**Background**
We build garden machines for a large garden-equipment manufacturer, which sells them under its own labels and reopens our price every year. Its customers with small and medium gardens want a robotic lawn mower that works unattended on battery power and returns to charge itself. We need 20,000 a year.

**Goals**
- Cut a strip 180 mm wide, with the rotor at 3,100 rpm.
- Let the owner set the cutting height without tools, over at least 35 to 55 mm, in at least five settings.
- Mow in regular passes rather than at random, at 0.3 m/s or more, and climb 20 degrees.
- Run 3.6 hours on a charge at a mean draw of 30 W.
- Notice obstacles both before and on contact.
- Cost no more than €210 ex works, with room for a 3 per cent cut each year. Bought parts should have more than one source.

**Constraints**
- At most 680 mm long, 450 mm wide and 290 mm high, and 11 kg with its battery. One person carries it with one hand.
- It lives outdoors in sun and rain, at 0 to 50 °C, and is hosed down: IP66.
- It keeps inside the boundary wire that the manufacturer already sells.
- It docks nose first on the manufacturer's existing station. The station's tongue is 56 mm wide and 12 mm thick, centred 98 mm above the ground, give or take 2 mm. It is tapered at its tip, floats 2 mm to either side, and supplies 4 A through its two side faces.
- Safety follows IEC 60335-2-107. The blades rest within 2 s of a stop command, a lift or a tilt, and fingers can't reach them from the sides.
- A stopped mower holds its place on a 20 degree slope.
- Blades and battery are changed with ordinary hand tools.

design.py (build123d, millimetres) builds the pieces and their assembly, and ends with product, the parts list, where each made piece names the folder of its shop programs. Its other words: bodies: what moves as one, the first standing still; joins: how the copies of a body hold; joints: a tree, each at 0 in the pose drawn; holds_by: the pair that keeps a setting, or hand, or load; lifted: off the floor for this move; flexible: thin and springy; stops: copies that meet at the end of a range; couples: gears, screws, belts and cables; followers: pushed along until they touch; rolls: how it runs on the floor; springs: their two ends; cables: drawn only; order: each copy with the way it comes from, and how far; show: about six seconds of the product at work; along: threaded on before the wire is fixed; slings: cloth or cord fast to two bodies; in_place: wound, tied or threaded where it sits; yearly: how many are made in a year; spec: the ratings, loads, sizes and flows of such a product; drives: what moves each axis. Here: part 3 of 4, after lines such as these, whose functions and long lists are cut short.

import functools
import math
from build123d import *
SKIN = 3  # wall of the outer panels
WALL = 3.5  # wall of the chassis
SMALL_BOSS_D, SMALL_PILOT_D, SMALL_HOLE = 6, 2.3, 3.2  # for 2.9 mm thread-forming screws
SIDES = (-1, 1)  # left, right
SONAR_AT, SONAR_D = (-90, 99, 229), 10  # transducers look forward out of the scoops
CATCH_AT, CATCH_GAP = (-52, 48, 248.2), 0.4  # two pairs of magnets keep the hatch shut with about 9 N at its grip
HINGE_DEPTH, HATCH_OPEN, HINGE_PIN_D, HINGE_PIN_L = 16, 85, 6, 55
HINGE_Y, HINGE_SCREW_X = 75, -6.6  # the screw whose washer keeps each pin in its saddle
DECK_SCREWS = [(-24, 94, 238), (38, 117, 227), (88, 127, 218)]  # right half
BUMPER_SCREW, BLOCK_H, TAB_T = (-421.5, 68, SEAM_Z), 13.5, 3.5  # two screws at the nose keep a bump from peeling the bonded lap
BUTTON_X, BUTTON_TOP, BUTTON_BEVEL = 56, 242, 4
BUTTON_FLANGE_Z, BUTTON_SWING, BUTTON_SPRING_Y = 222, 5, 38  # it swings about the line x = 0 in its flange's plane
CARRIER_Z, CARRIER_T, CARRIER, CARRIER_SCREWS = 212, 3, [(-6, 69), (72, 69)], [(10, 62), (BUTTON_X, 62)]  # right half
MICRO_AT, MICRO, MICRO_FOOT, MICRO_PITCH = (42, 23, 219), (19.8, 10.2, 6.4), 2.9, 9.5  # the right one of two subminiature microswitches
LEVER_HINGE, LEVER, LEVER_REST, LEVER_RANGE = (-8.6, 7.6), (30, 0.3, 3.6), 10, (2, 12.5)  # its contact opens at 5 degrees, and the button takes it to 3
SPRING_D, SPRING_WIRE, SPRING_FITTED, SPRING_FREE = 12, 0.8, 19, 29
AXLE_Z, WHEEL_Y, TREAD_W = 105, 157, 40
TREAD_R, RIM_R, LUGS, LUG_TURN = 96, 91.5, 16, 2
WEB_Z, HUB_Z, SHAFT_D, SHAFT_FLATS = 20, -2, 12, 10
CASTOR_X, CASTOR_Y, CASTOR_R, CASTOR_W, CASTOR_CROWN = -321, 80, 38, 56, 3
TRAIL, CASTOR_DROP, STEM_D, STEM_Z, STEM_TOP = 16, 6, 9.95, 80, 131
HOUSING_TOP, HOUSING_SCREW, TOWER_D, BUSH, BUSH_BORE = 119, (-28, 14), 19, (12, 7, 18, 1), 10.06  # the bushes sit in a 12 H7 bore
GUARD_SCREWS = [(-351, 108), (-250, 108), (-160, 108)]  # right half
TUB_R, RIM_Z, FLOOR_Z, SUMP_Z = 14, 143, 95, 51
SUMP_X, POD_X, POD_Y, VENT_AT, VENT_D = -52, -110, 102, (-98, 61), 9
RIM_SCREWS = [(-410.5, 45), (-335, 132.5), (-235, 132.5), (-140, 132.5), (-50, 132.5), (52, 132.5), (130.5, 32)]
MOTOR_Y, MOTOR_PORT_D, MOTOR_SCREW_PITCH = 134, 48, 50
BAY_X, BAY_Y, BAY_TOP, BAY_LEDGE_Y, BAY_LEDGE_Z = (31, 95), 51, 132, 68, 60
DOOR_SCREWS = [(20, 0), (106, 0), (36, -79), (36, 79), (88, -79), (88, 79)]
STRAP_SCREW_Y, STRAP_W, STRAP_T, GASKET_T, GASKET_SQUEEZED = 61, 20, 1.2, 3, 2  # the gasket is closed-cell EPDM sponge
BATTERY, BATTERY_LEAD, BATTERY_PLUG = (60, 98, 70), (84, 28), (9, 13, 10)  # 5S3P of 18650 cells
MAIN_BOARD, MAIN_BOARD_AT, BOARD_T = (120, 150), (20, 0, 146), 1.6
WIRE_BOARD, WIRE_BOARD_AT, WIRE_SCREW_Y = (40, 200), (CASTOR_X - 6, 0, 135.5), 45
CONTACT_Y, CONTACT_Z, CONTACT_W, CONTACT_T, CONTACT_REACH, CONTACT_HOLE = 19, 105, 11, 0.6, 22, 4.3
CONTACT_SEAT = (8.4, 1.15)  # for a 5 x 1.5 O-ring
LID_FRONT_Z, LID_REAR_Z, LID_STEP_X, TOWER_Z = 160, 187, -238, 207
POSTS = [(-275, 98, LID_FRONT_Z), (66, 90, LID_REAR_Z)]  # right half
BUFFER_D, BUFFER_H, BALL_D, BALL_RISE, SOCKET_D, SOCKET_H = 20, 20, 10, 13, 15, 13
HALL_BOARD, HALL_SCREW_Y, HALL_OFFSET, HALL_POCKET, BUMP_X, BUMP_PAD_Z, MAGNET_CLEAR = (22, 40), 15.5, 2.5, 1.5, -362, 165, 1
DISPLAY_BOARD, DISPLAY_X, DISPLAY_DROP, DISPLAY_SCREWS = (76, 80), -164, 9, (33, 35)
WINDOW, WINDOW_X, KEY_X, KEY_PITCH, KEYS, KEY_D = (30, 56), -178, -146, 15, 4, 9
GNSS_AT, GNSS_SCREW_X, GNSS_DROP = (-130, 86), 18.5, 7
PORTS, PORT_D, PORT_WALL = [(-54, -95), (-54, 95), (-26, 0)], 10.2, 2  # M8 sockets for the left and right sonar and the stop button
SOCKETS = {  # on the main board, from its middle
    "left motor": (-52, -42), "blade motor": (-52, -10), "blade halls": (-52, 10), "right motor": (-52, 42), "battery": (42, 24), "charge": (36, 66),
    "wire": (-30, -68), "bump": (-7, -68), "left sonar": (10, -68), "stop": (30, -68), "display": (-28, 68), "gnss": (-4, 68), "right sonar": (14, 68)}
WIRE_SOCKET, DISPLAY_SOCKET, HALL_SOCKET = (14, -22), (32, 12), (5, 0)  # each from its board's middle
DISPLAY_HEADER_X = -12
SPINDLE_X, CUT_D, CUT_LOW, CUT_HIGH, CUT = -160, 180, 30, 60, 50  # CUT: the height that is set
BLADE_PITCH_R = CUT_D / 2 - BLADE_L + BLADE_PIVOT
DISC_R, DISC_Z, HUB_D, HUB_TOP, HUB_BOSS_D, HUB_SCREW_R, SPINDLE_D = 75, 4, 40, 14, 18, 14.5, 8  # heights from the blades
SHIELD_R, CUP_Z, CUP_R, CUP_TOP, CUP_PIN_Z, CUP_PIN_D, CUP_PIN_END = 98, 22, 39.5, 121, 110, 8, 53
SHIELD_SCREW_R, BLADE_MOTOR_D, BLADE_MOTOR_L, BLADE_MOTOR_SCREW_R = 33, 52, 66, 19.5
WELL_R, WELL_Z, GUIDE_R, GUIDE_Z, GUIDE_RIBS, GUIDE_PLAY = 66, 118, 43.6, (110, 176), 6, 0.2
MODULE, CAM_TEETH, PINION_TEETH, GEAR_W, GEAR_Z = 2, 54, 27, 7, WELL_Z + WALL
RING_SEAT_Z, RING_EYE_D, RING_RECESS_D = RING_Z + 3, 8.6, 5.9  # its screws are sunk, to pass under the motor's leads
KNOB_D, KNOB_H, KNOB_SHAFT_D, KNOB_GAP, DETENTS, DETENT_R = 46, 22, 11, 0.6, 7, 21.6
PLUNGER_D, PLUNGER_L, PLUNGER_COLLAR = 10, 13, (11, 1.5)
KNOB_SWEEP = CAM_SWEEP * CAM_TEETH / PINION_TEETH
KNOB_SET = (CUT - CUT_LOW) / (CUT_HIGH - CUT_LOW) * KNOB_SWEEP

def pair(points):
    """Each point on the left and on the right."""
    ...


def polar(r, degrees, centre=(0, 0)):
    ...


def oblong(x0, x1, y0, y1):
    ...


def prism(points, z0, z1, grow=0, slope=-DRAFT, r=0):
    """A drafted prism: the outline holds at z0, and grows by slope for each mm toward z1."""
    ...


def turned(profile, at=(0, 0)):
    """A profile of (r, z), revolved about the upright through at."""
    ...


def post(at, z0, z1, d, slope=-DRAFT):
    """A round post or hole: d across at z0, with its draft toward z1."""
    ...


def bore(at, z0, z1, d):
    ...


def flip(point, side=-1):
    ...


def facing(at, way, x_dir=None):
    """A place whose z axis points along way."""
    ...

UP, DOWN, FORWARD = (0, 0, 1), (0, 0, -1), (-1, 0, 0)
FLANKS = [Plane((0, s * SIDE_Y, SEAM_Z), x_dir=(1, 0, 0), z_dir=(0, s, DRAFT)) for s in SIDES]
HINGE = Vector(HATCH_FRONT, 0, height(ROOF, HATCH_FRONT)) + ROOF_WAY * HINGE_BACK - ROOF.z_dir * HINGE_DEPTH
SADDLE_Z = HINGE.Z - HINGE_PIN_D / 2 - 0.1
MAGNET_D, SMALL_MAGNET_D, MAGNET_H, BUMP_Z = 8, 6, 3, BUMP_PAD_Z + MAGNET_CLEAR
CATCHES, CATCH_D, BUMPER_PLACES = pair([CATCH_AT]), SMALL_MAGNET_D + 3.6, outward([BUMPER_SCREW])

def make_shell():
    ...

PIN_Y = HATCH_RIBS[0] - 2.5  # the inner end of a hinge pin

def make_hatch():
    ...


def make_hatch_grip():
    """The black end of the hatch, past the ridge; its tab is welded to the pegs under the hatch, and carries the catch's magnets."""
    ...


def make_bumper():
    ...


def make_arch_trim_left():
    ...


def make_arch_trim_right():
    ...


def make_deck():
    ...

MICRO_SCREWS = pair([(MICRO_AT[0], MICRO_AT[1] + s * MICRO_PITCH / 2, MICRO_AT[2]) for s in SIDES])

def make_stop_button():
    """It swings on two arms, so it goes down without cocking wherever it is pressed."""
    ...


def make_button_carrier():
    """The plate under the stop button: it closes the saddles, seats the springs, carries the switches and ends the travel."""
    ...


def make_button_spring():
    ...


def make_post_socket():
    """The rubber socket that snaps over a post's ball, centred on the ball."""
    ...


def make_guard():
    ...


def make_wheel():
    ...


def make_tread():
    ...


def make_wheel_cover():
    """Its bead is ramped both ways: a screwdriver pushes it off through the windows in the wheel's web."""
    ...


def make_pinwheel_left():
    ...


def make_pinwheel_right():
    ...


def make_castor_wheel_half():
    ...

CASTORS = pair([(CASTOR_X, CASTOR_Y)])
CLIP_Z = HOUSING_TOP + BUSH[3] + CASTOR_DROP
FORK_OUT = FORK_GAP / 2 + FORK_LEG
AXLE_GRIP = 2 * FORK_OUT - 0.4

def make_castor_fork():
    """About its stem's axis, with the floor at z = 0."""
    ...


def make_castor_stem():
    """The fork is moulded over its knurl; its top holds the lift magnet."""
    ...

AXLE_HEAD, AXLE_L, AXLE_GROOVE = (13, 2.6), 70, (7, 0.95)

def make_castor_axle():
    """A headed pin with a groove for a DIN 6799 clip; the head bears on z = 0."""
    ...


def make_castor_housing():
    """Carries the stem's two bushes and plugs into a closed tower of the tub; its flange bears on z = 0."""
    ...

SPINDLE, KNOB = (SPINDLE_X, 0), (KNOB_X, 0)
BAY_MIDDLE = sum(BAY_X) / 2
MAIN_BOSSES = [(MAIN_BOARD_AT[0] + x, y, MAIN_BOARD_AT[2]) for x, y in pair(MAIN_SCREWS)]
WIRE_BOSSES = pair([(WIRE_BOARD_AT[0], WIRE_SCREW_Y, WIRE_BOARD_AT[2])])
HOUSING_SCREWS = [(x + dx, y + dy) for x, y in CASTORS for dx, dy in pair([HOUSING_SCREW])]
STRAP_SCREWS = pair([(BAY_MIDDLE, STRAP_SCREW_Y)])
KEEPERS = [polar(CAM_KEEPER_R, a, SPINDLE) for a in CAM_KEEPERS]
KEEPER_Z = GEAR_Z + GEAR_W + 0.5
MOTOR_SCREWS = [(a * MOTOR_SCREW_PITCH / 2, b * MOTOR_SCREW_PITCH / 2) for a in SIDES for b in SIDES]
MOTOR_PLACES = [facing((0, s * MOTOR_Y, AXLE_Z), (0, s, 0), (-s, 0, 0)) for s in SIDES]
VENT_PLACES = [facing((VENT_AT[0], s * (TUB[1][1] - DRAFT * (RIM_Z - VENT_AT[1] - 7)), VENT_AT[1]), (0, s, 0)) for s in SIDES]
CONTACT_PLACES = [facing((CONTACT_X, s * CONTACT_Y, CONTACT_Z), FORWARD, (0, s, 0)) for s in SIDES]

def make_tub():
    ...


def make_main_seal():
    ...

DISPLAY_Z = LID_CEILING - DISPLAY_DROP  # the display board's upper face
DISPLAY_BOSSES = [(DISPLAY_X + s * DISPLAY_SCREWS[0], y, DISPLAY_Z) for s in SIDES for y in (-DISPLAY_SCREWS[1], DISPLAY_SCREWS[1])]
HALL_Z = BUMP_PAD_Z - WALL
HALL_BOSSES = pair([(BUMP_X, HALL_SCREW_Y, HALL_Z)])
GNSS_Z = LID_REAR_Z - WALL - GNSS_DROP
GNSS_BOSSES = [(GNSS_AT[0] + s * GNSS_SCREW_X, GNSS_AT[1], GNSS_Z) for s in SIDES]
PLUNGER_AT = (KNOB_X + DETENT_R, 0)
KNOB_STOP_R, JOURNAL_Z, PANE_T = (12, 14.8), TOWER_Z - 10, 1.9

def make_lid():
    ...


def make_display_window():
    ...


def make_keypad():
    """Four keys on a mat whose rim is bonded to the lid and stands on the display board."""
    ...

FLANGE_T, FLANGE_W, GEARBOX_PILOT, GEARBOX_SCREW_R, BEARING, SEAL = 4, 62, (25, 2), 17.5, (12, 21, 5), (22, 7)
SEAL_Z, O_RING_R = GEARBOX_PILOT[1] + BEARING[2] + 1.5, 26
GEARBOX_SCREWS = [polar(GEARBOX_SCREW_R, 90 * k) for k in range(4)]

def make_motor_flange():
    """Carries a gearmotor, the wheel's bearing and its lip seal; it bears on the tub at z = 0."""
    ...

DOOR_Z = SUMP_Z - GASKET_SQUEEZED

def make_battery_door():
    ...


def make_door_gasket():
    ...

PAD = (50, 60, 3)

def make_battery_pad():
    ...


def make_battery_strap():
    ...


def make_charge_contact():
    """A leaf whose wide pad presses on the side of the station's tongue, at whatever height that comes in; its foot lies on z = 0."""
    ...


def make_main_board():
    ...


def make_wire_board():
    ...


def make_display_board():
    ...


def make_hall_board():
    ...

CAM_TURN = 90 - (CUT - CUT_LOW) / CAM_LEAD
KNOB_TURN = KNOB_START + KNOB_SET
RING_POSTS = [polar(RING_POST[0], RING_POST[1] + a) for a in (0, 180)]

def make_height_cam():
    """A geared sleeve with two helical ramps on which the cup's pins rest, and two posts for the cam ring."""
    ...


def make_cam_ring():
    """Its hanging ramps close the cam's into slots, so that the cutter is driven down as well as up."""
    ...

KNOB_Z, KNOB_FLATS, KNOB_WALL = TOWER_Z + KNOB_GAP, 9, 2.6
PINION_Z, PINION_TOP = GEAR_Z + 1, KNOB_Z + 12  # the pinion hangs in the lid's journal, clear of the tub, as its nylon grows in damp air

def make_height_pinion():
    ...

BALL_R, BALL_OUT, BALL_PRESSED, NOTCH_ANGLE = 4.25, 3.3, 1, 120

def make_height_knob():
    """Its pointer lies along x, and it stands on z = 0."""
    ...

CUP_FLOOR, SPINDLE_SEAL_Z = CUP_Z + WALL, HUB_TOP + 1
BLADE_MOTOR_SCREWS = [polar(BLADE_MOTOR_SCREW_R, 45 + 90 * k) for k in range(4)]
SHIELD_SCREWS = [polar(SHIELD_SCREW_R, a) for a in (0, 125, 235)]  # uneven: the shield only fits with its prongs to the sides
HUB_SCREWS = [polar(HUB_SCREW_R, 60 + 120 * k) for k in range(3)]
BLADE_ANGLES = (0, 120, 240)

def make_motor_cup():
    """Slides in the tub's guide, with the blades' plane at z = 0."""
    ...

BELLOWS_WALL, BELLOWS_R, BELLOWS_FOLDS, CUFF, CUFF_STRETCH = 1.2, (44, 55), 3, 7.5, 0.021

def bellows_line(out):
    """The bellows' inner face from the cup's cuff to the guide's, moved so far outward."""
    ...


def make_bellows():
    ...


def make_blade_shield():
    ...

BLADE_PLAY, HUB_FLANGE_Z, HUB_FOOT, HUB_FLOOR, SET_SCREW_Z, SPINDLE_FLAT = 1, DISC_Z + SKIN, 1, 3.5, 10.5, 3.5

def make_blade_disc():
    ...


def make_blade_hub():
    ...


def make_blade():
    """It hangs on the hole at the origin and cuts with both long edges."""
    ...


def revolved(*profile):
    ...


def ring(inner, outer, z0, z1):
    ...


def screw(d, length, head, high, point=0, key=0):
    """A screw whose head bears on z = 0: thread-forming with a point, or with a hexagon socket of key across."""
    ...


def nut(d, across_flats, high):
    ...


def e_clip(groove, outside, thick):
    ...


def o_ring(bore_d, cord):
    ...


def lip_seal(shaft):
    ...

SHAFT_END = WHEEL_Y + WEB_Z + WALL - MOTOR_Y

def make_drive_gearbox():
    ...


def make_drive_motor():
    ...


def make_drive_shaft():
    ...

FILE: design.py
def make_blade_motor():
    r = BLADE_MOTOR_D / 2
    with BuildPart() as motor:
        add(turned([(SPINDLE_D / 2 + 0.02, -2), (SEAL[0] / 2, -2), (SEAL[0] / 2, 0), (r, 0), (r, 9), (r - 0.6, 9), (r - 0.6, BLADE_MOTOR_L - 10), (r, BLADE_MOTOR_L - 10), (r, BLADE_MOTOR_L - 2),
                    (r - 2, BLADE_MOTOR_L), (0, BLADE_MOTOR_L), (0, BLADE_MOTOR_L - 6), (SPINDLE_D / 2 + 0.02, BLADE_MOTOR_L - 6)]))
        add([bore(p, 0, 8, 4) for p in BLADE_MOTOR_SCREWS], mode=Mode.SUBTRACT)
    return motor.part


def make_blade_spindle():
    r = SPINDLE_D / 2 - 0.01
    with BuildPart() as shaft:
        add(turned([(2, HUB_FLOOR), (r - 0.5, HUB_FLOOR), (r, HUB_FLOOR + 0.5), (r, CUP_FLOOR + BLADE_MOTOR_L - 6), (0, CUP_FLOOR + BLADE_MOTOR_L - 6), (0, HUB_FLOOR + 10), (2, HUB_FLOOR + 10)]))
        add(prism(oblong(SPINDLE_FLAT, 6, -5, 5), 0, HUB_TOP, slope=0), mode=Mode.SUBTRACT)
    return shaft.part


def make_blade_screw():
    with BuildPart() as part:
        add(turned([(0, 2.2), (4, 2.2), (5.5, 1), (5.5, 0), (3, 0), (3, -BLADE_PLAY), (2, -BLADE_PLAY), (2, -8.5), (1.5, -9), (0, -9)]))
        with BuildSketch(Plane.XY.offset(2.2)):
            RegularPolygon(1.5, 6, major_radius=False)
        extrude(amount=-1.6, mode=Mode.SUBTRACT)
    return part.part


def block(size, r, z=0):
    with BuildPart() as part:
        with BuildSketch(Plane.XY.offset(z)):
            RectangleRounded(size[0], size[1], r)
        extrude(amount=size[2])
    return part.part


def make_battery():
    with BuildPart() as battery:
        add([block(BATTERY, 6), block(BATTERY_PLUG, 2, BATTERY[2]).moved(Location((BATTERY_LEAD[0] - BAY_MIDDLE, BATTERY_LEAD[1], 0)))])
    return battery.part


def make_gnss_receiver():
    """Its board hangs under z = 0, with the patch antenna on top."""
    with BuildPart() as receiver:
        add([block((2 * GNSS_SCREW_X + 7, 28, BOARD_T), 2, -BOARD_T), block((25, 25, 4), 2), block((17, 14, 2.5), 0.5, -BOARD_T - 2.5)])
        add([bore((s * GNSS_SCREW_X, 0), -3, 1, SMALL_HOLE) for s in SIDES], mode=Mode.SUBTRACT)
    return receiver.part


def make_display():
    with BuildPart() as display:
        add([block((WINDOW[0] + 1, WINDOW[1] + 4, 1.6), 1, 3), block((WINDOW[0] - 2, WINDOW[1] - 2, 2.4), 0.5, 4.6)])
        add([block((2.5, 10, 3), 0.2).moved(Location((DISPLAY_HEADER_X, 0, 0))), block((3, 40, 3), 0.2).moved(Location((11, 0, 0)))])  # header and foot
    return display.part


def make_ball_stud():
    """DIN 71803, with its shoulder on z = 0."""
    with BuildPart() as stud:
        add([turned([(0, -5.5), (2.4, -5.5), (3, -4.9), (3, 0), (3.6, 3), (3.2, BALL_RISE), (0, BALL_RISE)]), nut(1, 10, 3)])
        with Locations((0, 0, BALL_RISE)):
            Sphere(BALL_D / 2)
    return stud.part


def make_buffer_rubber():
    r = BUFFER_D / 2
    return revolved((0, 2), (r, 2), (r, BUFFER_H - 2), (4.7, BUFFER_H - 2), (4.7, BUFFER_H - 7), (0, BUFFER_H - 7))


def make_plunger_body():
    r, (collar, high) = PLUNGER_D / 2, PLUNGER_COLLAR
    return revolved((0, -PLUNGER_L), (r - 0.6, -PLUNGER_L), (r, 0.6 - PLUNGER_L), (r, -high), (collar / 2, -high), (collar / 2, 0), (BALL_R - 0.05, 0), (BALL_R - 0.05, -0.2),
                    (BALL_R + 0.05, -0.2), (BALL_R + 0.05, 1 - PLUNGER_L), (0, 1 - PLUNGER_L))


def make_plunger_ball():
    with BuildPart() as ball:
        with Locations((0, 0, BALL_OUT - BALL_R)):
            Sphere(BALL_R)
    return ball.part


def make_hinge_pin():
    """The ridges of its middle third bite into the hatch's eye."""
    r, third = HINGE_PIN_D / 2, HINGE_PIN_L / 3
    return revolved((0, 0), (r - 0.6, 0), (r, 0.8), (r, third), (r + 0.045, third + 2), (r + 0.045, 2 * third - 0.5), (r, 2 * third), (r, HINGE_PIN_L - 0.8), (r - 0.6, HINGE_PIN_L), (0, HINGE_PIN_L))


def make_micro_case():
    """Its holes lie along x about the origin, and its lever toward +y."""
    (long, high, thick), top = MICRO, MICRO[1] - MICRO_FOOT
    with BuildPart() as case:
        with BuildSketch():
            with Locations((0, top - high / 2)):
                RectangleRounded(long, high, 0.4)
            with GridLocations(MICRO_PITCH, 0, 2, 1):
                Circle(2.35 / 2, mode=Mode.SUBTRACT)
        extrude(amount=thick / 2, both=True)
        with Locations((-2.5, top - 1.4, 0)):
            Box(2.9, 2.8, 2.1, mode=Mode.SUBTRACT)  # the plunger's guide
        with Locations(LEVER_HINGE):
            Cylinder(0.65, LEVER[2] + 0.2, mode=Mode.SUBTRACT)
    return case.part


def make_micro_lever():
    """With its plunger, as the button holds it at rest."""
    foot, top = MICRO[1] - MICRO_FOOT - 1, LEVER_HINGE[1] + (-2.5 - LEVER_HINGE[0]) * math.tan(math.radians(LEVER_REST)) - 0.1
    with BuildPart() as lever:
        with Locations(Location((*LEVER_HINGE, 0), (0, 0, LEVER_REST))):
            Cylinder(0.6, LEVER[2])
            Box(*LEVER, align=(Align.MIN, Align.CENTER, Align.CENTER))
        add(bore((0, 0), foot, top, 2).moved(facing((-2.5, 0, 0), (0, 1, 0))))
    return lever.part


# M8 connector to IEC 61076-2-104: the socket from its flange's seat, the plug from the end of its ring
PORT_SEAL, PORT_FACE, PORT_TAIL, PORT_NUT, PLUG_THREAD, PLUG_RING, PLUG_D, PLUG_BEND, PLUG_ARM, SONAR_LEAD_D = 1, 3, 15, 2.5, 6.5, 11, 12.5, 19, 24, 3.6


def make_port_socket():
    return revolved((0, -PORT_TAIL), (2, -PORT_TAIL), (2, 3 - PORT_TAIL), (5, 3 - PORT_TAIL), (5, 0), (6.5, 0), (6.5, PORT_FACE - 0.4), (6.1, PORT_FACE), (4, PORT_FACE), (4, -4),
                    (2.7, -4), (2.7, PORT_FACE - 0.5), (0, PORT_FACE - 0.5))


def make_plug_body():
    r = PLUG_D / 2
    with BuildPart() as body:
        add(turned([(0, 7), (2.8, 7), (2.8, 0.4), (3.25, 0.4), (3.25, PLUG_RING + 0.1), (r, PLUG_RING + 0.1), (r, PLUG_BEND + r - 1), (r - 1, PLUG_BEND + r), (0, PLUG_BEND + r)]))
        add(post((0, 0), 0, PLUG_ARM, PLUG_D - 2.5, -0.03).moved(facing((0, 0, PLUG_BEND), (1, 0, 0))))
    return body.part


def make_plug_ring():
    return revolved((3.35, 0), (3.6, 0), (4, 0.4), (4, PLUG_THREAD), (5, PLUG_THREAD), (5, PLUG_RING), (3.35, PLUG_RING))


def make_lock_nut():
    with BuildPart() as part:
        add([nut(4, 7, 3.2), turned([(2, 3), (3.3, 3), (3.3, 4.4), (2.8, 5), (2, 5)])])
    return part.part


def cable_tie(r):
    """Drawn tight round a cuff of radius r."""
    with BuildPart() as tie:
        add([ring(2 * r - 0.4, 2 * r + 2, -1.8, 1.8), block((4.6, 6.4, 6.2), 1, -3.1).moved(Location((r + 2.3, 0, 0)))])
    return tie.part


def make_ring_terminal():
    with BuildPart() as terminal:
        add([ring(4.3, 8, 0, 0.8), block((9, 3.6, 0.8), 0.3).moved(Location((7.4, 0, 0))), block((5, 3.6, 3.4), 1).moved(Location((10.5, 0, 0)))])
    return terminal.part


# ---------------------------------------------------------------- where the pieces sit
def at(point, z=None, way=UP, turn=0):
    return facing((*point[:2], point[2] if z is None else z), way) * Rot(0, 0, turn)


def lift(z):
    return Location((0, 0, z))


WHEELS = [facing((0, s * WHEEL_Y, AXLE_Z), (0, s, 0), (-s, 0, 0)) for s in SIDES]
CUTTER = Location((SPINDLE_X, 0, CUT))
BLADES = [polar(BLADE_PITCH_R, a, SPINDLE) for a in BLADE_ANGLES]
CASTOR_AXLES = [(x + TRAIL, y, CASTOR_R) for x, y in CASTORS]
AXLE_PLACES = [facing((x, y + s * (FORK_OUT - 0.3), z), (0, s, 0)) for (x, y, z), s in zip(CASTOR_AXLES, SIDES)]
HINGE_SCREWS = pair([(HINGE.X + HINGE_SCREW_X, HINGE_Y, SADDLE_Z)])
SPRINGS = pair([(BUTTON_X, BUTTON_SPRING_Y, CARRIER_Z)])
MICRO_PLACES = [facing(flip(MICRO_AT, s), (-s, 0, 0), (0, -s, 0)) for s in SIDES]
PORT_Z = LID_REAR_Z + PORT_SEAL
PLUG_PLACES = [at(p, PORT_Z + PORT_FACE - PLUG_THREAD, turn=turn) for p, turn in zip(PORTS, (0, 0, 90))]
BATTERY_TOP = BAY_LEDGE_Z + BATTERY[2]
SEALING_WASHER_T = 1
TERMINAL_Z = -WALL - 0.65  # inside the front wall, from a contact's foot
TIE_R, TIE_Z = bellows_line(BELLOWS_WALL)[-1][0], GUIDE_Z[0] + CUFF / 2 + 0.3

if __name__ == "__main__":
    long_screw, short_screw, board_screw = screw(3.9, 13, 7.4, 3.2, point=3.1), screw(3.9, 9.5, 7.4, 3.2, point=3.1), screw(2.9, 9.5, 5.5, 2.4, point=2.3)
    pan_screw, button_screw, cap_screw, wheel_screw = screw(4, 12, 8, 3.1), screw(4, 10, 7.6, 2.2, key=2.5), screw(4, 10, 7, 4, key=3), screw(6, 16, 10.5, 3.3, key=4)
    wide_washer, wheel_washer, small_insert, post_insert = ring(5.3, 15, 0, 1), ring(6.4, 18, 0, 1.6), ring(4, 5, -8, 0), ring(6, 7, -12, 0)
    flange, gearbox, drive_motor, drive_shaft = make_motor_flange(), make_drive_gearbox(), make_drive_motor(), make_drive_shaft()
    outer_ring, inner_ring, wheel_seal, flange_ring = ring(15.3, BEARING[1], 0, BEARING[2]), ring(BEARING[0], 14.9, 0, BEARING[2]), lip_seal(SHAFT_D), o_ring(2 * O_RING_R - 2, 2)
    wheel, tread, cover, half = make_wheel(), make_tread(), make_wheel_cover(), make_castor_wheel_half()
    fork, stem, axle, housing, blade, blade_screw = make_castor_fork(), make_castor_stem(), make_castor_axle(), make_castor_housing(), make_blade(), make_blade_screw()
    bush = revolved((BUSH_BORE / 2, BUSH[3]), (BUSH[2] / 2, BUSH[3]), (BUSH[2] / 2, 0), (BUSH[0] / 2, 0), (BUSH[0] / 2, BUSH[3] - BUSH[1]), (BUSH_BORE / 2, BUSH[3] - BUSH[1]))
    stem_clip, axle_clip, contact, terminal, contact_nut = e_clip(8, 16, 1), e_clip(7, 14, 0.9), make_charge_contact(), make_ring_terminal(), make_lock_nut()
    magnet, small_magnet = (revolved((0, 0), (d / 2, 0), (d / 2, MAGNET_H), (0, MAGNET_H)) for d in (MAGNET_D, SMALL_MAGNET_D))
    vent = revolved((0, -1.5), (3.2, -1.5), (3.6, 1), (5.2, 1), (5.6, 0), (VENT_D / 2, 0), (VENT_D / 2, -3.7), (VENT_D / 2 + 0.5, -3.7), (VENT_D / 2 - 0.4, -6), (0, -6))
    sonar = revolved((0, 0), (SONAR_D / 2 - 0.05, 0), (SONAR_D / 2 - 0.05, -3.6), (6.5, -3.6), (6.5, -14), (0, -14))
    buffer_foot = revolved((0, -18), (2.3, -18), (3, -17.3), (3, 0), (9.7, 0), (9.7, 2), (0, 2))
    buffer_head = revolved((0, BUFFER_H - 7), (4.68, BUFFER_H - 7), (4.68, BUFFER_H - 2), (9.7, BUFFER_H - 2), (9.7, BUFFER_H), (3, BUFFER_H), (3, BUFFER_H - 6), (0, BUFFER_H - 6))
    buffer_rubber, ball_stud, socket, spring = make_buffer_rubber(), make_ball_stud(), make_post_socket(), make_button_spring()
    micro_case, micro_lever, micro_screw = make_micro_case(), make_micro_lever(), screw(2.2, 13, 4.2, 1.8, point=1.8)
    port_socket, port_seal, port_nut, plug_body, plug_ring = make_port_socket(), ring(10, 13, 0, PORT_SEAL), nut(10, 12, PORT_NUT), make_plug_body(), make_plug_ring()
    hinge_pin, sealing_washer = make_hinge_pin(), ring(4.1, 7.2, 0, SEALING_WASHER_T)

    contact_ring, contact_screw, wave_washer = o_ring(5, 1.5), screw(4, 14, 8, 3.1), ring(4.3, 9, 0, 0.5)
    assembly = Compound(children=[
        Location() * make_tub(),  # Tub-1
        Location() * make_shell(),  # Shell-1
        Location() * make_bumper(),  # Bumper-1
        *[place * at((0, 0), -TAB_T, DOWN) * long_screw for place in BUMPER_PLACES],  # Bumper screw
        FLANKS[0].location * make_arch_trim_left(),  # Left arch trim-1
        FLANKS[1].location * make_arch_trim_right(),  # Right arch trim-1
        Location() * make_deck(),  # Rear deck-1
        *[at(p, p[2] - SKIN, DOWN) * long_screw for p in pair(DECK_SCREWS)],  # Deck screw
        Location() * make_hatch(),  # Hatch-1
        Location() * make_hatch_grip(),  # Hatch grip-1
        *[at(p, p[2] + dz) * small_magnet for dz in (-MAGNET_H, CATCH_GAP) for p in CATCHES],  # Catch magnet
        *[facing((HINGE.X, s * PIN_Y, HINGE.Z), (0, s, 0)) * hinge_pin for s in SIDES],  # Hinge pin
        *[at(p, way=DOWN) * wide_washer for p in HINGE_SCREWS],  # Hinge washer
        *[at(p, p[2] - 1, DOWN) * short_screw for p in HINGE_SCREWS],  # Hinge screw
        Location() * make_stop_button(),  # Stop button-1
        *[at(p) * spring for p in SPRINGS],  # Button spring
        lift(CARRIER_Z) * make_button_carrier(),  # Button carrier-1
        *[at(p, CARRIER_Z - CARRIER_T, DOWN) * long_screw for p in pair(CARRIER_SCREWS)],  # Carrier screw
        *[place * micro_case for place in MICRO_PLACES],  # Stop switch
        *[place * micro_lever for place in MICRO_PLACES],  # Stop switch lever
        *[facing((x - MICRO[2] / 2, y, z), FORWARD) * micro_screw for x, y, z in MICRO_SCREWS],  # Switch screw
        at((BUMP_X, 0, BUMP_Z)) * magnet,  # Bump magnet-1
        *[facing(flip(SONAR_AT, s), FORWARD) * sonar for s in SIDES],  # Ultrasonic sensor
        *[at(p, p[2] + BUFFER_H + BALL_RISE) * socket for p in pair(POSTS)],  # Post socket
        *[at(p, p[2] + BUFFER_H) * ball_stud for p in pair(POSTS)],  # Ball stud
        *[at(p) * buffer_head for p in pair(POSTS)],  # Post head
        *[at(p) * buffer_rubber for p in pair(POSTS)],  # Post rubber
        *[at(p) * buffer_foot for p in pair(POSTS)],  # Post foot
        *[at(p) * post_insert for p in pair(POSTS)],  # Post insert
        Location() * make_lid(),  # Chassis lid-1
        Location() * make_main_seal(),  # Main seal-1
        *[at(p, RIM_Z + WALL) * long_screw for p in pair(RIM_SCREWS)],  # Lid screw
        *[at(p, PORT_Z) * port_socket for p in PORTS[:2]],  # Panel socket
        at(PORTS[2], PORT_Z) * port_socket,  # Stop panel socket-1
        *[at(p, LID_REAR_Z) * port_seal for p in PORTS],  # Panel socket seal
        *[at(p, LID_REAR_Z - PORT_WALL, DOWN) * port_nut for p in PORTS],  # Panel socket nut
        *[place * plug_body for place in PLUG_PLACES[:2]],  # Cable plug
        *[place * plug_ring for place in PLUG_PLACES[:2]],  # Cable plug ring
        PLUG_PLACES[2] * plug_body,  # Stop cable plug-1
        PLUG_PLACES[2] * plug_ring,  # Stop cable plug ring-1
        at((WINDOW_X, 0, TOWER_Z - PANE_T)) * make_display_window(),  # Display window-1
        at((KEY_X, 0, DISPLAY_Z)) * make_keypad(),  # Keypad-1
        at((WINDOW_X, 0, DISPLAY_Z)) * make_display(),  # Display-1
        at((DISPLAY_X, 0, DISPLAY_Z - BOARD_T)) * make_display_board(),  # Display board-1
        *[at(p, p[2] - BOARD_T, DOWN) * board_screw for p in DISPLAY_BOSSES],  # Display screw
        at((BUMP_X, 0, HALL_Z), way=DOWN) * make_hall_board(),  # Hall sensor board-1
        at(GNSS_AT, GNSS_Z) * make_gnss_receiver(),  # Satellite receiver-1
        *[at(p, p[2] - BOARD_T, DOWN) * board_screw for p in HALL_BOSSES + GNSS_BOSSES],  # Sensor screw
        at(MAIN_BOARD_AT) * make_main_board(),  # Main board-1
        at(WIRE_BOARD_AT) * make_wire_board(),  # Wire sensor board-1
        *[at(p, p[2] + BOARD_T) * board_screw for p in MAIN_BOSSES + WIRE_BOSSES],  # Board screw
        *[place * contact for place in CONTACT_PLACES],  # Charge contact
        *[place * lift(-CONTACT_SEAT[1] / 2) * contact_ring for place in CONTACT_PLACES],  # Contact O-ring
        *[place * lift(CONTACT_T) * sealing_washer for place in CONTACT_PLACES],  # Contact sealing washer
        *[place * lift(CONTACT_T + SEALING_WASHER_T) * contact_screw for place in CONTACT_PLACES],  # Contact screw
        *[place * Location((0, 0, TERMINAL_Z), (180, 0, 0)) * terminal for place in CONTACT_PLACES],  # Ring terminal
        *[place * at((0, 0), TERMINAL_Z - 0.8, DOWN) * wave_washer for place in CONTACT_PLACES],  # Contact spring washer
        *[place * at((0, 0), TERMINAL_Z - 1.3, DOWN) * contact_nut for place in CONTACT_PLACES],  # Contact nut
        *[place * vent for place in VENT_PLACES],  # Vent plug
        at((BAY_MIDDLE, 0, BAY_LEDGE_Z)) * make_battery(),  # Battery-1
        at((BAY_MIDDLE - 3, -14, BAY_TOP - PAD[2])) * make_battery_pad(),  # Battery pad-1
        at((BAY_MIDDLE, 0, BAY_LEDGE_Z - STRAP_T)) * make_battery_strap(),  # Battery strap-1
        *[at(p, BAY_LEDGE_Z - STRAP_T, DOWN) * short_screw for p in STRAP_SCREWS],  # Strap screw
        at((BAY_MIDDLE, 0, DOOR_Z)) * make_door_gasket(),  # Door gasket-1
        Location() * make_battery_door(),  # Battery door-1
        *[at(p, SUMP_Z, DOWN) * small_insert for p in DOOR_SCREWS],  # Door insert
        *[at(p, DOOR_Z - SKIN, DOWN) * pan_screw for p in DOOR_SCREWS],  # Door screw
        Location() * make_guard(),  # Front guard-1
        *[at(p, FLOOR_Z - SKIN, DOWN) * long_screw for p in pair(GUARD_SCREWS)],  # Guard screw
        *[place * flange for place in MOTOR_PLACES],  # Motor flange
        *[place * lift(0.5) * flange_ring for place in MOTOR_PLACES],  # Flange O-ring
        *[place * at(p, FLANGE_T) * long_screw for place in MOTOR_PLACES for p in MOTOR_SCREWS],  # Flange screw
        *[place * gearbox for place in MOTOR_PLACES],  # Drive gearbox
        *[place * drive_motor for place in MOTOR_PLACES],  # Drive motor
        *[place * drive_shaft for place in MOTOR_PLACES],  # Drive shaft
        *[place * at(p, FLANGE_T) * sealing_washer for place in MOTOR_PLACES for p in GEARBOX_SCREWS],  # Gearbox sealing washer
        *[place * at(p, FLANGE_T + SEALING_WASHER_T) * cap_screw for place in MOTOR_PLACES for p in GEARBOX_SCREWS],  # Gearbox screw, thread lock
        *[place * lift(GEARBOX_PILOT[1]) * outer_ring for place in MOTOR_PLACES],  # Wheel bearing outer
        *[place * lift(GEARBOX_PILOT[1]) * inner_ring for place in MOTOR_PLACES],  # Wheel bearing inner
        *[place * at((0, 0), SEAL_Z + SEAL[1], DOWN) * wheel_seal for place in MOTOR_PLACES],  # Wheel shaft seal
        *[place * wheel for place in WHEELS],  # Drive wheel
        *[place * Rot(0, 0, -s * LUG_TURN) * tread for place, s in zip(WHEELS, SIDES)],  # Tyre
        *[place * lift(WEB_Z + WALL) * wheel_washer for place in WHEELS],  # Wheel washer
        *[place * lift(WEB_Z + WALL + 1.6) * wheel_screw for place in WHEELS],  # Wheel screw, thread lock
        *[place * cover for place in WHEELS],  # Wheel cover
        WHEELS[0] * make_pinwheel_left(),  # Left pinwheel-1
        WHEELS[1] * make_pinwheel_right(),  # Right pinwheel-1
        *[at(p, FLOOR_Z) * housing for p in CASTORS],  # Castor housing
        *[at(p, FLOOR_Z - SKIN, DOWN) * long_screw for p in HOUSING_SCREWS],  # Castor screw
        *[at(p, z, way) * bush for p in CASTORS for z, way in ((FLOOR_Z - SKIN, DOWN), (HOUSING_TOP, UP))],  # Castor bush
        *[at(p, 0) * fork for p in CASTORS],  # Castor fork
        *[at(p, STEM_Z) * stem for p in CASTORS],  # Castor stem
        *[at(p, CLIP_Z) * stem_clip for p in CASTORS],  # Stem clip
        *[at(p, STEM_TOP - MAGNET_H) * small_magnet for p in CASTORS],  # Lift magnet
        *[place * axle for place in AXLE_PLACES],  # Castor axle
        *[place * lift(-AXLE_GRIP - 0.9) * axle_clip for place in AXLE_PLACES],  # Axle clip
        *[facing(p, (0, s, 0), (s, 0, 0)) * half for p in CASTOR_AXLES for s in SIDES],  # Castor wheel half
        at(SPINDLE, 0, turn=CAM_TURN) * make_height_cam(),  # Height cam-1
        at(SPINDLE, 0, turn=CAM_TURN) * make_cam_ring(),  # Cam ring-1
        *[at(SPINDLE, 0, turn=CAM_TURN) * at(p, RING_SEAT_Z) * board_screw for p in RING_POSTS],  # Ring screw
        *[at(p, KEEPER_Z) * wide_washer for p in KEEPERS],  # Cam washer
        *[at(p, KEEPER_Z + 1) * short_screw for p in KEEPERS],  # Cam screw
        at(KNOB, 0, turn=KNOB_TURN) * make_height_pinion(),  # Height pinion-1
        at(KNOB, TOWER_Z - 1.5) * o_ring(KNOB_SHAFT_D, 2),  # Knob O-ring-1
        at(KNOB, KNOB_Z, turn=KNOB_TURN) * make_height_knob(),  # Height knob-1
        at(KNOB, PINION_TOP + 2.5) * long_screw,  # Knob screw-1
        at(PLUNGER_AT, TOWER_Z) * make_plunger_body(),  # Ball plunger body-1
        at(PLUNGER_AT, TOWER_Z - BALL_PRESSED) * make_plunger_ball(),  # Ball plunger ball-1
        CUTTER * make_motor_cup(),  # Motor cup-1
        at(SPINDLE, 0) * make_bellows(),  # Bellows-1
        at(SPINDLE, TIE_Z) * cable_tie(TIE_R),  # Bellows tie-1
        CUTTER * lift(CUP_FLOOR) * make_blade_motor(),  # Blade motor-1
        CUTTER * make_blade_spindle(),  # Blade spindle-1
        *[CUTTER * at(p, CUP_Z, DOWN) * sealing_washer for p in BLADE_MOTOR_SCREWS],  # Motor sealing washer
        *[CUTTER * at(p, CUP_Z - SEALING_WASHER_T, DOWN) * button_screw for p in BLADE_MOTOR_SCREWS],  # Motor screw, thread lock
        CUTTER * lift(SPINDLE_SEAL_Z) * lip_seal(SPINDLE_D),  # Spindle seal-1
        CUTTER * make_blade_shield(),  # Blade shield-1
        *[CUTTER * at(p, CUP_Z - SKIN, DOWN) * long_screw for p in SHIELD_SCREWS],  # Shield screw
        CUTTER * make_blade_hub(),  # Blade hub-1
        CUTTER * facing((SPINDLE_FLAT + 12, 0, SET_SCREW_Z), (1, 0, 0)) * revolved((0, -12), (1.55, -12), (2, -11.5), (2, 0), (1, 0), (1, -2), (0, -2)),  # Hub set screw, thread lock-1
        CUTTER * at((0, 0), HUB_FOOT, DOWN) * button_screw,  # Spindle screw, thread lock-1
        CUTTER * make_blade_disc(),  # Blade disc-1
        *[CUTTER * at(p, DISC_Z, DOWN) * button_screw for p in HUB_SCREWS],  # Disc screw, thread lock
        *[at(p, CUT + BLADE_PLAY, DOWN) * small_insert for p in BLADES],  # Blade insert
        *[at(p, CUT, turn=a) * blade for p, a in zip(BLADES, BLADE_ANGLES)],  # Blade
        *[at(p, CUT, DOWN) * blade_screw for p in BLADES],  # Blade screw, thread lock
    ])


# ---------------------------------------------------------------- the product
def copies(name, last, first=1):
    return [f"{name}-{k}" for k in range(first, last + 1)]


def made(folder, material, finish, **more):
    return {"folder": folder, "material": material, "finish": finish, **more}


def unit(name, material, finish, grams, *threads):
    return {"bought": name, "material": material, "finish": finish, "grams": grams, **({"threads": list(threads)} if threads else {})}


def thread(male, d, pitch, point, z0, z1):
    return {"male": male, "d": d, "pitch": pitch, "from": [*point, z0], "to": [*point, z1]}


def put(what, way, travel, **more):
    return {"put": [what] if isinstance(what, str) else what, "from": list(way), "travel": travel, **more}


def group(name, first, *steps):
    return {"group": name, "steps": [{"put": [first]}, *steps]}


def main_socket(name, high=10):
    return ["chassis", [MAIN_BOARD_AT[0] + SOCKETS[name][0], SOCKETS[name][1], MAIN_BOARD_AT[2] + BOARD_T + high], list(DOWN)]


def cable(d, colour, *points):
    return {"d": d, "finish": colour, "through": [p if isinstance(p, list) else ["chassis", list(p[0]), list(p[1])] for p in points]}


def twin(d, *points):
    """Two signal leads in one plug: side by side where they start, then one over the other."""
    def shifted(k, point, by):
        return Vector(point[0]) + ((0, 0, by) if k else (0, by, 0)), point[1]
    return [cable(d, "#d8d8d0 rubber", *(p if isinstance(p, list) else shifted(k, p, s * (d / 2 + 0.1)) for k, p in enumerate(points))) for s in SIDES]


def port_tail(k):
    return (*PORTS[k], PORT_Z - PORT_TAIL), DOWN


def plug_end(k, way):
    """Where a lead enters its angled plug, along way."""
    return Vector(*PORTS[k], PLUG_PLACES[k].position.Z + PLUG_BEND) - Vector(way) * PLUG_ARM, way


GREY, DARK, BLACK, STEEL = "#77777a plastic", "#3a3a42 plastic", "#202022 plastic", "stainless steel"
GEARMOTOR = "brushless planetary gear motor 42 mm, 18 V 20 W, 169:1, 40 rpm, 3.5 N m, Hall encoder, spring-set brake 0.04 N m on the motor shaft, released at 15 V 4 W, held off at 7.5 V 1 W"
BLADE_MOTOR = "brushless motor 52 mm, 15 V 60 W, 3100 rpm, 0.18 N m, Hall encoder, winding thermistor, two sealed 608 bearings"
BUFFER, PLUNGER = "rubber buffer mount 20 x 20 M6, stud 18 mm and tapped hole", "press-in ball plunger 10 x 13 with collar, stainless, 8.5 to 18.5 N"
MICROSWITCH = "sealed subminiature microswitch 20 x 10 with 30 mm lever, IP67, normally closed, gold contacts, 30 V 0.1 A, with side lead"
CABLE_PLUG = "moulded circular cable plug M8 A, 4 pins, angled, 30 V, 3 A, IP67"
STOP_PLUG = "moulded circular cable plug M8 B, 5 pins, angled, 30 V, 3 A, IP67"  # its coding keeps it out of the sonars' sockets
SOCKET_THREADS = thread(True, 10, 0.75, (0, 0), 0, 3 - PORT_TAIL), thread(False, 8, 1, (0, 0), PORT_FACE, -4)
AFT, HANDS = (1, 0, 0), list(zip((1, 2), ("left", "right"), SIDES))
WIRE_PLUG = (WIRE_BOARD_AT[0] + WIRE_SOCKET[0], WIRE_SOCKET[1], WIRE_BOARD_AT[2] + BOARD_T + 5)


def drive_steps(k, side, s):
    # A tube backs the bearing's inner ring through the empty seal seat as the shaft is pressed in; the seal follows, over a sleeve that covers the shaft's flats.
    out, inward = (0, s, 0), (0, -s, 0)
    return [group(f"{side} drive", f"Motor flange-{k}", put([f"Wheel bearing outer-{k}", f"Wheel bearing inner-{k}"], inward, 15),
                  put([f"Drive gearbox-{k}", f"Drive motor-{k}", f"Drive shaft-{k}"], inward, 60), put(f"Wheel shaft seal-{k}", out, 45), put(copies("Gearbox sealing washer", 4 * k, 4 * k - 3), out, 15),
                  put(copies("Gearbox screw, thread lock", 4 * k, 4 * k - 3), out, 25), put(f"Flange O-ring-{k}", inward, 140)),
            put(f"@{side} drive", out, 155), put(copies("Flange screw", 4 * k, 4 * k - 3), out, 25)]


def castor_steps(k, side, s):
    # the fork is moulded over its stem, not slid on
    return [group(f"{side} castor wheel", f"Castor wheel half-{2 * k - 1}", put(f"Castor wheel half-{2 * k}", (0, 1, 0), 10)),
            group(f"{side} castor housing", f"Castor housing-{k}", put(f"Castor bush-{2 * k - 1}", DOWN, 12), put(f"Castor bush-{2 * k}", UP, 12)),
            group(f"{side} castor", f"Castor stem-{k}", put(f"Castor fork-{k}", DOWN, 20), put(f"Lift magnet-{k}", UP, 8), put(f"@{side} castor housing", UP, 45), put(f"Stem clip-{k}", FORWARD, 16),
                  put(f"@{side} castor wheel", DOWN, 60), put(f"Castor axle-{k}", (0, s, 0), AXLE_L + 5), put(f"Axle clip-{k}", FORWARD, 16)),
            put(f"@{side} castor", DOWN, 90), put(copies("Castor screw", 2 * k, 2 * k - 1), DOWN, 25)]


def wheel_steps(k, side, s):
    out = (0, s, 0)  # the tyre is injected over its wheel
    return [group(f"{side} wheel", f"Drive wheel-{k}", {"put": [f"Tyre-{k}"], "in_place": "poured"}), put(f"@{side} wheel", out, 40), put(f"Wheel washer-{k}", out, 20), put(f"Wheel screw, thread lock-{k}", out, 30),
            group(f"{side} cover", f"Wheel cover-{k}", put(f"{side.title()} pinwheel-1", out, 10)), put(f"@{side} cover", out, 25)]


product = {
    "name": "Robotic lawn mower",
    "yearly": 20000,
    "pieces": {
        "Shell": made("shell", "ASA", GREY), "Hatch": made("hatch", "ASA", GREY), "Hatch grip": made("hatch_grip", "ASA", BLACK), "Rear deck": made("deck", "ASA", BLACK),
        "Bumper": made("bumper", "ASA", DARK), "Left arch trim": made("arch_trim_left", "ASA", DARK), "Right arch trim": made("arch_trim_right", "ASA", DARK),
        "Stop button": made("stop_button", "ASA", "#b82424 plastic"), "Button carrier": made("button_carrier", "ASA", BLACK), "Button spring": made("button_spring", "stainless steel 304", STEEL),
        "Post socket": made("post_socket", "rubber EPDM", "black rubber"), "Tub": made("tub", "PP-GF30", BLACK), "Chassis lid": made("lid", "PC-ABS", BLACK),
        "Main seal": made("main_seal", "silicone", "#d8d8d0 rubber"), "Front guard": made("guard", "PP-GF30", BLACK), "Display window": made("display_window", "PC", "clear"),
        "Keypad": made("keypad", "TPU", "#8a8a8a rubber"), "Battery door": made("battery_door", "PP-GF30", BLACK), "Door gasket": made("door_gasket", "foam", "black foam"),
        "Battery pad": made("battery_pad", "foam", "dark grey foam"), "Battery strap": made("battery_strap", "stainless steel 304", STEEL),
        "Charge contact": made("charge_contact", "phosphor bronze", "nickel"), "Motor flange": made("motor_flange", "PA6-GF30", BLACK),
        "Drive wheel": made("wheel", "PP-GF30", BLACK), "Tyre": made("tread", "TPE", "#262626 rubber"), "Wheel cover": made("wheel_cover", "ASA", "#28282c plastic"),
        "Left pinwheel": made("pinwheel_left", "ASA", "#505052 plastic"), "Right pinwheel": made("pinwheel_right", "ASA", "#505052 plastic"),
        "Castor wheel half": made("castor_wheel_half", "PP", BLACK), "Castor fork": made("castor_fork", "PA6-GF30", BLACK), "Castor housing": made("castor_housing", "PA6-GF30", BLACK),
        "Castor stem": made("castor_stem", "stainless steel 304", STEEL), "Castor axle": made("castor_axle", "stainless steel 304", STEEL),
        "Height cam": made("height_cam", "acetal (POM)", "#e6e2d6 plastic"), "Height pinion": made("height_pinion", "PA6", BLACK), "Height knob": made("height_knob", "acetal (POM)", "#b82424 plastic"),
        "Cam ring": made("cam_ring", "acetal (POM)", "#e6e2d6 plastic"), "Motor cup": made("motor_cup", "PA6-GF30", BLACK), "Bellows": made("bellows", "rubber EPDM", "black rubber"), "Blade shield": made("blade_shield", "PP-GF30", BLACK),
        "Blade disc": made("blade_disc", "PA6-GF30", BLACK), "Blade": made("blade", "stainless steel 420", STEEL),
        "Blade hub": made("blade_hub", "aluminium 6061-T6", "aluminium", threads=[*(thread(False, 4, 0.7, p, HUB_FLANGE_Z, HUB_TOP) for p in HUB_SCREWS),
                          {"male": False, "d": 4, "pitch": 0.7, "from": [HUB_D / 2, 0, SET_SCREW_Z], "to": [SPINDLE_D / 2, 0, SET_SCREW_Z]}]),
        "Main board": made("main_board", "FR4", "green"), "Wire sensor board": made("wire_board", "FR4", "green"),
        "Display board": made("display_board", "FR4", "green"), "Hall sensor board": made("hall_board", "FR4", "green"),
        "Drive gearbox": unit(GEARMOTOR, "steel and zinc", "steel", 370, *(thread(False, 4, 0.7, p, 0, -8) for p in GEARBOX_SCREWS)),
        "Drive motor": unit(GEARMOTOR, "zinc steel", "grey zinc steel", 430),  # with its brake
        "Drive shaft": unit(GEARMOTOR, "hardened steel", "steel", 52, thread(False, 6, 1, (0, 0), SHAFT_END, SHAFT_END - 18)),
        "Blade motor": unit(BLADE_MOTOR, "steel and aluminium", "grey zinc steel", 660, *(thread(False, 4, 0.7, p, 0, 8) for p in BLADE_MOTOR_SCREWS)),
        "Blade spindle": unit(BLADE_MOTOR, "hardened steel", "steel", 32, thread(False, 4, 0.7, (0, 0), HUB_FLOOR, HUB_FLOOR + 10)),
        "Battery": unit("lithium-ion battery pack 5S3P, 18.5 V (21 V charged) 7.5 Ah, with protection board, thermistor, fuse and 3-pin plug", "plastic", "#2456b0 plastic", 900),
        "Satellite receiver": unit("GNSS receiver module with 25 mm patch antenna, 5 V, UART", "FR4", "#c8b89a plastic", 16),
        "Display": unit("OLED display module 2.08 inch, 3.3 V, I2C", "glass", "#101418 plastic", 14),
        "Ultrasonic sensor": unit("sealed ultrasonic range sensor 10 mm, 5 V, with 4-core lead", "plastic", BLACK, 5),
        "Wheel bearing outer": {"bought": "BEARING 6801"}, "Wheel bearing inner": {"bought": "BEARING 6801"},
        "Wheel shaft seal": unit("rotary shaft seal 12 x 22 x 7, type A, nbr", "rubber", "black rubber", 4.1),
        "Spindle seal": unit("rotary shaft seal 8 x 22 x 7, type A, nbr", "rubber", "black rubber", 4.6),
        "Flange O-ring": {"bought": "ORING 50x2"}, "Knob O-ring": {"bought": "ORING 11x2"}, "Contact O-ring": {"bought": "ORING 5x1.5"},
        "Castor bush": unit("flanged plain bush 10 x 12 x 7, flange 18, plastic", "plastic", "#c8c4b0 plastic", 0.6),
        "Post foot": unit(BUFFER, "zinc steel", "zinc steel", 8.6, thread(True, 6, 1, (0, 0), 0, -18)),
        "Post rubber": unit(BUFFER, "rubber, 55 shore a", "black rubber", 5.6),
        "Post head": unit(BUFFER, "zinc steel", "zinc steel", 5.8, thread(False, 6, 1, (0, 0), BUFFER_H, BUFFER_H - 6)),
        "Ball stud": unit("ball stud DIN 71803, 10 mm, M6, short thread", "zinc steel", "zinc steel", 9, thread(True, 6, 1, (0, 0), 0, -5.5)),
        "Ball plunger body": unit(PLUNGER, "stainless steel", STEEL, 3),
        "Ball plunger ball": unit(PLUNGER, "hardened stainless steel", STEEL, 2.5),
        "Vent plug": unit("snap-in vent plug with ePTFE membrane for a 9 mm hole, IP67", "rubber", "black rubber", 0.5),
        "Stop switch": unit(MICROSWITCH, "pbt", BLACK, 1.8), "Stop switch lever": unit(MICROSWITCH, "stainless steel 301", STEEL, 0.3),
        "Panel socket": unit("circular connector M8 A, 4 pins, panel, front mount, 30 V, 3 A, IP67", "brass, nickel plated", "nickel", 6.3, *SOCKET_THREADS),
        "Stop panel socket": unit("circular connector M8 B, 5 pins, panel, front mount, 30 V, 3 A, IP67", "brass, nickel plated", "nickel", 6.3, *SOCKET_THREADS),
        "Panel socket seal": unit("sealing ring for M8 panel socket, 10 x 13 x 1, EPDM, as squeezed", "rubber", "black rubber", 0.1),
        "Panel socket nut": unit("panel nut M10 x 0.75, 12 across flats", "brass, nickel plated", "nickel", 1, thread(False, 10, 0.75, (0, 0), 0, PORT_NUT)),
        "Cable plug": unit(CABLE_PLUG, "pa66", BLACK, 3.3), "Cable plug ring": unit(CABLE_PLUG, "brass, nickel plated", "nickel", 2.7, thread(True, 8, 1, (0, 0), 0, PLUG_THREAD)),
        "Stop cable plug": unit(STOP_PLUG, "pa66", BLACK, 3.3), "Stop cable plug ring": unit(STOP_PLUG, "brass, nickel plated", "nickel", 2.7, thread(True, 8, 1, (0, 0), 0, PLUG_THREAD)),
        "Bellows tie": {**unit("cable tie 3.6 x 370, UV-stabilised nylon, 180 N", "nylon", BLACK, 1.5), "flexible": True},
        "Ring terminal": unit("bare ring terminal 1.5 mm2, M4", "copper", "tin", 0.7),
        "Blade screw, thread lock": unit("mower blade shoulder screw M4 x 8, shoulder 6 x 1, stainless, with locking patch", "stainless steel", STEEL, 2.2, thread(True, 4, 0.7, (0, 0), -BLADE_PLAY, -9)),
        "Bump magnet": {"bought": "MAGNET 8x3"}, "Catch magnet": {"bought": "MAGNET 6x3"}, "Lift magnet": {"bought": "MAGNET 6x3"},
        "Hinge pin": unit("centre-grooved pin ISO 8742 6 x 55, stainless", "stainless steel", STEEL, 12.1),
        "Stem clip": {"bought": "DIN6799 8", "finish": STEEL}, "Axle clip": {"bought": "DIN6799 7", "finish": STEEL},
        "Contact nut": {"bought": "ISO10511 M4", "finish": STEEL}, "Contact spring washer": {"bought": "DIN137 M4", "finish": STEEL},
        "Door insert": {"bought": "INSERT M4x8"}, "Blade insert": {"bought": "INSERT M4x8"}, "Post insert": {"bought": "INSERT M6x12"},
        **{name: unit("large washer ISO 7093 M5, stainless", "stainless steel", STEEL, 1.2) for name in ("Cam washer", "Hinge washer")},
        **{name: unit("bonded sealing washer M4, 4.1 x 7.2 x 1, stainless with NBR lip", "stainless steel", STEEL, 0.2) for name in ("Gearbox sealing washer", "Motor sealing washer", "Contact sealing washer")},
        "Wheel washer": unit("large washer ISO 7093 M6, stainless", "stainless steel", STEEL, 2.8),
        **{name: {"bought": size, "finish": STEEL} for size, names in {
            "TAPPING 3.9x13": ("Deck screw", "Bumper screw", "Carrier screw", "Lid screw", "Guard screw", "Flange screw", "Castor screw", "Knob screw", "Shield screw"),
            "TAPPING 3.9x9.5": ("Hinge screw", "Strap screw", "Cam screw"), "TAPPING 2.9x9.5": ("Display screw", "Sensor screw", "Board screw", "Ring screw"), "TAPPING 2.2x13": ("Switch screw",),
            "ISO7045 M4x14": ("Contact screw",), "ISO7045 M4x12": ("Door screw",), "ISO4762 M4x10": ("Gearbox screw, thread lock",), "ISO7380 M6x16": ("Wheel screw, thread lock",), "ISO4026 M4x12": ("Hub set screw, thread lock",),
            "ISO7380 M4x10": ("Motor screw, thread lock", "Spindle screw, thread lock", "Disc screw, thread lock")}.items() for name in names},
    },
    "bodies": {
        "chassis": ["Tub-1"],  # shell, bumper and deck count with it, though a bump moves them on the rubber posts, up to 8 mm aft and 2.8 mm sideways
        **{f"{side} wheel": [f"{side.title()} pinwheel-1", *(f"{name}-{k}" for name in ("Drive wheel", "Tyre", "Wheel cover", "Wheel washer", "Wheel screw, thread lock", "Drive shaft", "Wheel bearing inner"))] for k, side, _ in HANDS},
        **{f"{side} fork": [f"{name}-{k}" for name in ("Castor fork", "Castor stem", "Stem clip", "Lift magnet", "Castor axle", "Axle clip")] for k, side, _ in HANDS},
        **{f"{side} castor wheel": copies("Castor wheel half", 2 * k, 2 * k - 1) for k, side, _ in HANDS},
        "cutter": ["Motor cup-1", "Blade motor-1", "Spindle seal-1", "Blade shield-1", *copies("Motor sealing washer", 4), *copies("Motor screw, thread lock", 4), *copies("Shield screw", 3)],
        "disc": ["Blade spindle-1", "Blade hub-1", "Hub set screw, thread lock-1", "Spindle screw, thread lock-1", "Blade disc-1", *copies("Disc screw, thread lock", 3), *copies("Blade insert", 3), *copies("Blade screw, thread lock", 3)],
        **{f"blade {k}": [f"Blade-{k}"] for k in (1, 2, 3)},
        "cam": ["Height cam-1", "Cam ring-1", *copies("Ring screw", 2)], "knob": ["Height pinion-1", "Height knob-1", "Knob screw-1"], "detent ball": ["Ball plunger ball-1"],
        "hatch": ["Hatch-1", "Hatch grip-1", *copies("Hinge pin", 2), *copies("Catch magnet", 4, 3)], "button": ["Stop button-1"],
        **{f"{side} lever": [f"Stop switch lever-{k}"] for k, side, _ in HANDS},
    },
    "joins": [
        # The castor wheels' halves are welded on a hot plate; grip and pinwheels are welded ultrasonically at their pegs; the trims and the bumper's lap are bonded with acrylic adhesive.
        *[[name, "Shell-1", "glue"] for name in ("Bumper-1", "Left arch trim-1", "Right arch trim-1", *copies("Catch magnet", 2))], ["Hatch grip-1", "Hatch-1", "weld"],
        *[[name, "Hatch grip-1", "glue"] for name in copies("Catch magnet", 4, 3)],
        ["Bump magnet-1", "Shell-1", "glue"], ["Display window-1", "Chassis lid-1", "glue"], ["Display-1", "Display board-1", "solder"],
        ["Battery pad-1", "Battery-1", "glue"], ["Spindle seal-1", "Motor cup-1", "press"], ["Ball plunger body-1", "Chassis lid-1", "press"], ["Keypad-1", "Chassis lid-1", "glue"],
        ["Bellows tie-1", "Bellows-1", "clamp"], ["Bellows-1", "Tub-1", "clamp"],
        *[[name, "Tub-1", "press"] for name in copies("Door insert", 6)], *[[name, "Tub-1", "snap"] for name in copies("Vent plug", 2)], *[[name, "Chassis lid-1", "press"] for name in copies("Post insert", 4)],
        *[[name, "Blade disc-1", "press"] for name in copies("Blade insert", 3)],
        *[join for k in range(1, 5) for join in ([f"Post socket-{k}", "Shell-1" if k < 3 else "Rear deck-1", "glue"], [f"Post socket-{k}", f"Ball stud-{k}", "snap"],
                                                 [f"Castor bush-{k}", f"Castor housing-{(k + 1) // 2}", "press"])],
        *[join for k, side, _ in HANDS for join in (
            [f"Hinge pin-{k}", "Hatch-1", "press"], [f"Ultrasonic sensor-{k}", "Shell-1", "glue"], [f"Tyre-{k}", f"Drive wheel-{k}", "overmould"], [f"Wheel cover-{k}", f"Drive wheel-{k}", "snap"],
            [f"{side.title()} pinwheel-1", f"Wheel cover-{k}", "weld"], [f"Wheel bearing outer-{k}", f"Motor flange-{k}", "press"], [f"Wheel bearing inner-{k}", f"Drive shaft-{k}", "press"],
            [f"Wheel shaft seal-{k}", f"Motor flange-{k}", "press"], [f"Castor fork-{k}", f"Castor stem-{k}", "overmould"], [f"Lift magnet-{k}", f"Castor stem-{k}", "glue"],
            [f"Stem clip-{k}", f"Castor stem-{k}", "snap"], [f"Axle clip-{k}", f"Castor axle-{k}", "snap"], [f"Castor wheel half-{2 * k - 1}", f"Castor wheel half-{2 * k}", "weld"])],
    ],

    "joints": [
        *[joint for (k, side, s), stem_at, axle_at in zip(HANDS, CASTORS, CASTOR_AXLES) for joint in (
            {"name": f"{side} drive", "type": "hinge", "on": "chassis", "moves": f"{side} wheel", "at": [0, s * MOTOR_Y, AXLE_Z], "axis": [0, -1, 0]},
            {"name": f"{side} swivel", "type": "turn-slide", "on": "chassis", "moves": f"{side} fork", "at": [*stem_at, FLOOR_Z], "axis": [0, 0, -1], "range": [0, CASTOR_DROP], "holds_by": "load", "lifted": True},  # drops when the nose is lifted
            {"name": f"{side} castor", "type": "hinge", "on": f"{side} fork", "moves": f"{side} castor wheel", "at": list(axle_at), "axis": [0, -1, 0]})],
        {"name": "height knob", "type": "hinge", "on": "chassis", "moves": "knob", "at": [*KNOB, TOWER_Z], "axis": [0, 0, 1], "range": [-KNOB_SET, KNOB_SWEEP - KNOB_SET], "holds_by": ["Ball plunger ball-1", "Height knob-1"]},
        {"name": "height cam", "type": "hinge", "on": "chassis", "moves": "cam", "at": [*SPINDLE, GEAR_Z], "axis": [0, 0, 1]},
        {"name": "detent", "type": "slide", "on": "chassis", "moves": "detent ball", "at": [*PLUNGER_AT, TOWER_Z], "axis": [0, 0, -1], "range": [-BALL_PRESSED, BALL_OUT - BALL_PRESSED]},
        {"name": "cutting height", "type": "slide", "on": "chassis", "moves": "cutter", "at": [*SPINDLE, WELL_Z], "axis": [0, 0, 1], "range": [CUT_LOW - CUT, CUT_HIGH - CUT]},
        {"name": "spindle", "type": "hinge", "on": "cutter", "moves": "disc", "at": [*SPINDLE, CUT + CUP_FLOOR], "axis": [0, 0, 1]},
        *[{"name": f"blade pivot {k}", "type": "hinge", "on": "disc", "moves": f"blade {k}", "at": [*p, CUT], "axis": [0, 0, 1]} for k, p in enumerate(BLADES, 1)],
        {"name": "hatch", "type": "hinge", "on": "chassis", "moves": "hatch", "at": list(HINGE), "axis": [0, -1, 0], "range": [0, HATCH_OPEN], "holds_by": "hand"},
        {"name": "stop", "type": "hinge", "on": "chassis", "moves": "button", "at": [0, 0, BUTTON_FLANGE_Z], "axis": [0, 1, 0], "range": [0, BUTTON_SWING]},
        *[{"name": f"{side} stop switch", "type": "hinge", "on": "chassis", "moves": f"{side} lever", "at": list((place * Location((*LEVER_HINGE, 0))).position), "axis": [s, 0, 0],
           "range": [LEVER_REST - angle for angle in reversed(LEVER_RANGE)]} for (_, side, s), place in zip(HANDS, MICRO_PLACES)],
    ],
    "stops": [
        *[{"joint": "height knob", "at": end, "between": ["Height knob-1", "Chassis lid-1"]} for end in (-KNOB_SET, KNOB_SWEEP - KNOB_SET)],
        {"joint": "cutting height", "at": CUT_LOW - CUT, "between": ["Motor cup-1", "Tub-1"]}, {"joint": "cutting height", "at": CUT_HIGH - CUT, "between": ["Motor cup-1", "Chassis lid-1"]},
        *[{"joint": "hatch", "at": end, "between": ["Hatch-1", "Shell-1"]} for end in (0, HATCH_OPEN)],
        {"joint": "stop", "at": 0, "between": ["Stop button-1", "Rear deck-1"]}, {"joint": "stop", "at": BUTTON_SWING, "between": ["Stop button-1", "Button carrier-1"]},
    ],
    "couples": [{"follows": "height cam", "drive": "height knob", "ratio": -PINION_TEETH / CAM_TEETH, "between": ["Height cam-1", "Height pinion-1"]}],
    "followers": [{"joint": "cutting height", "between": ["Motor cup-1", "Height cam-1"], "toward": -1}, {"joint": "detent", "between": ["Ball plunger ball-1", "Height knob-1"], "toward": -1},
                  *[{"joint": f"{side} stop switch", "between": [f"Stop switch lever-{k}", "Stop button-1"], "toward": -1} for k, side, _ in HANDS]],
    "springs": [{"copy": f"Button spring-{k}", "from": ["chassis", list(p)], "to": ["button", [*p[:2], p[2] + SPRING_FITTED]]} for k, p in enumerate(SPRINGS, 1)],
    "slings": [["Bellows-1", "chassis", "cutter"]],
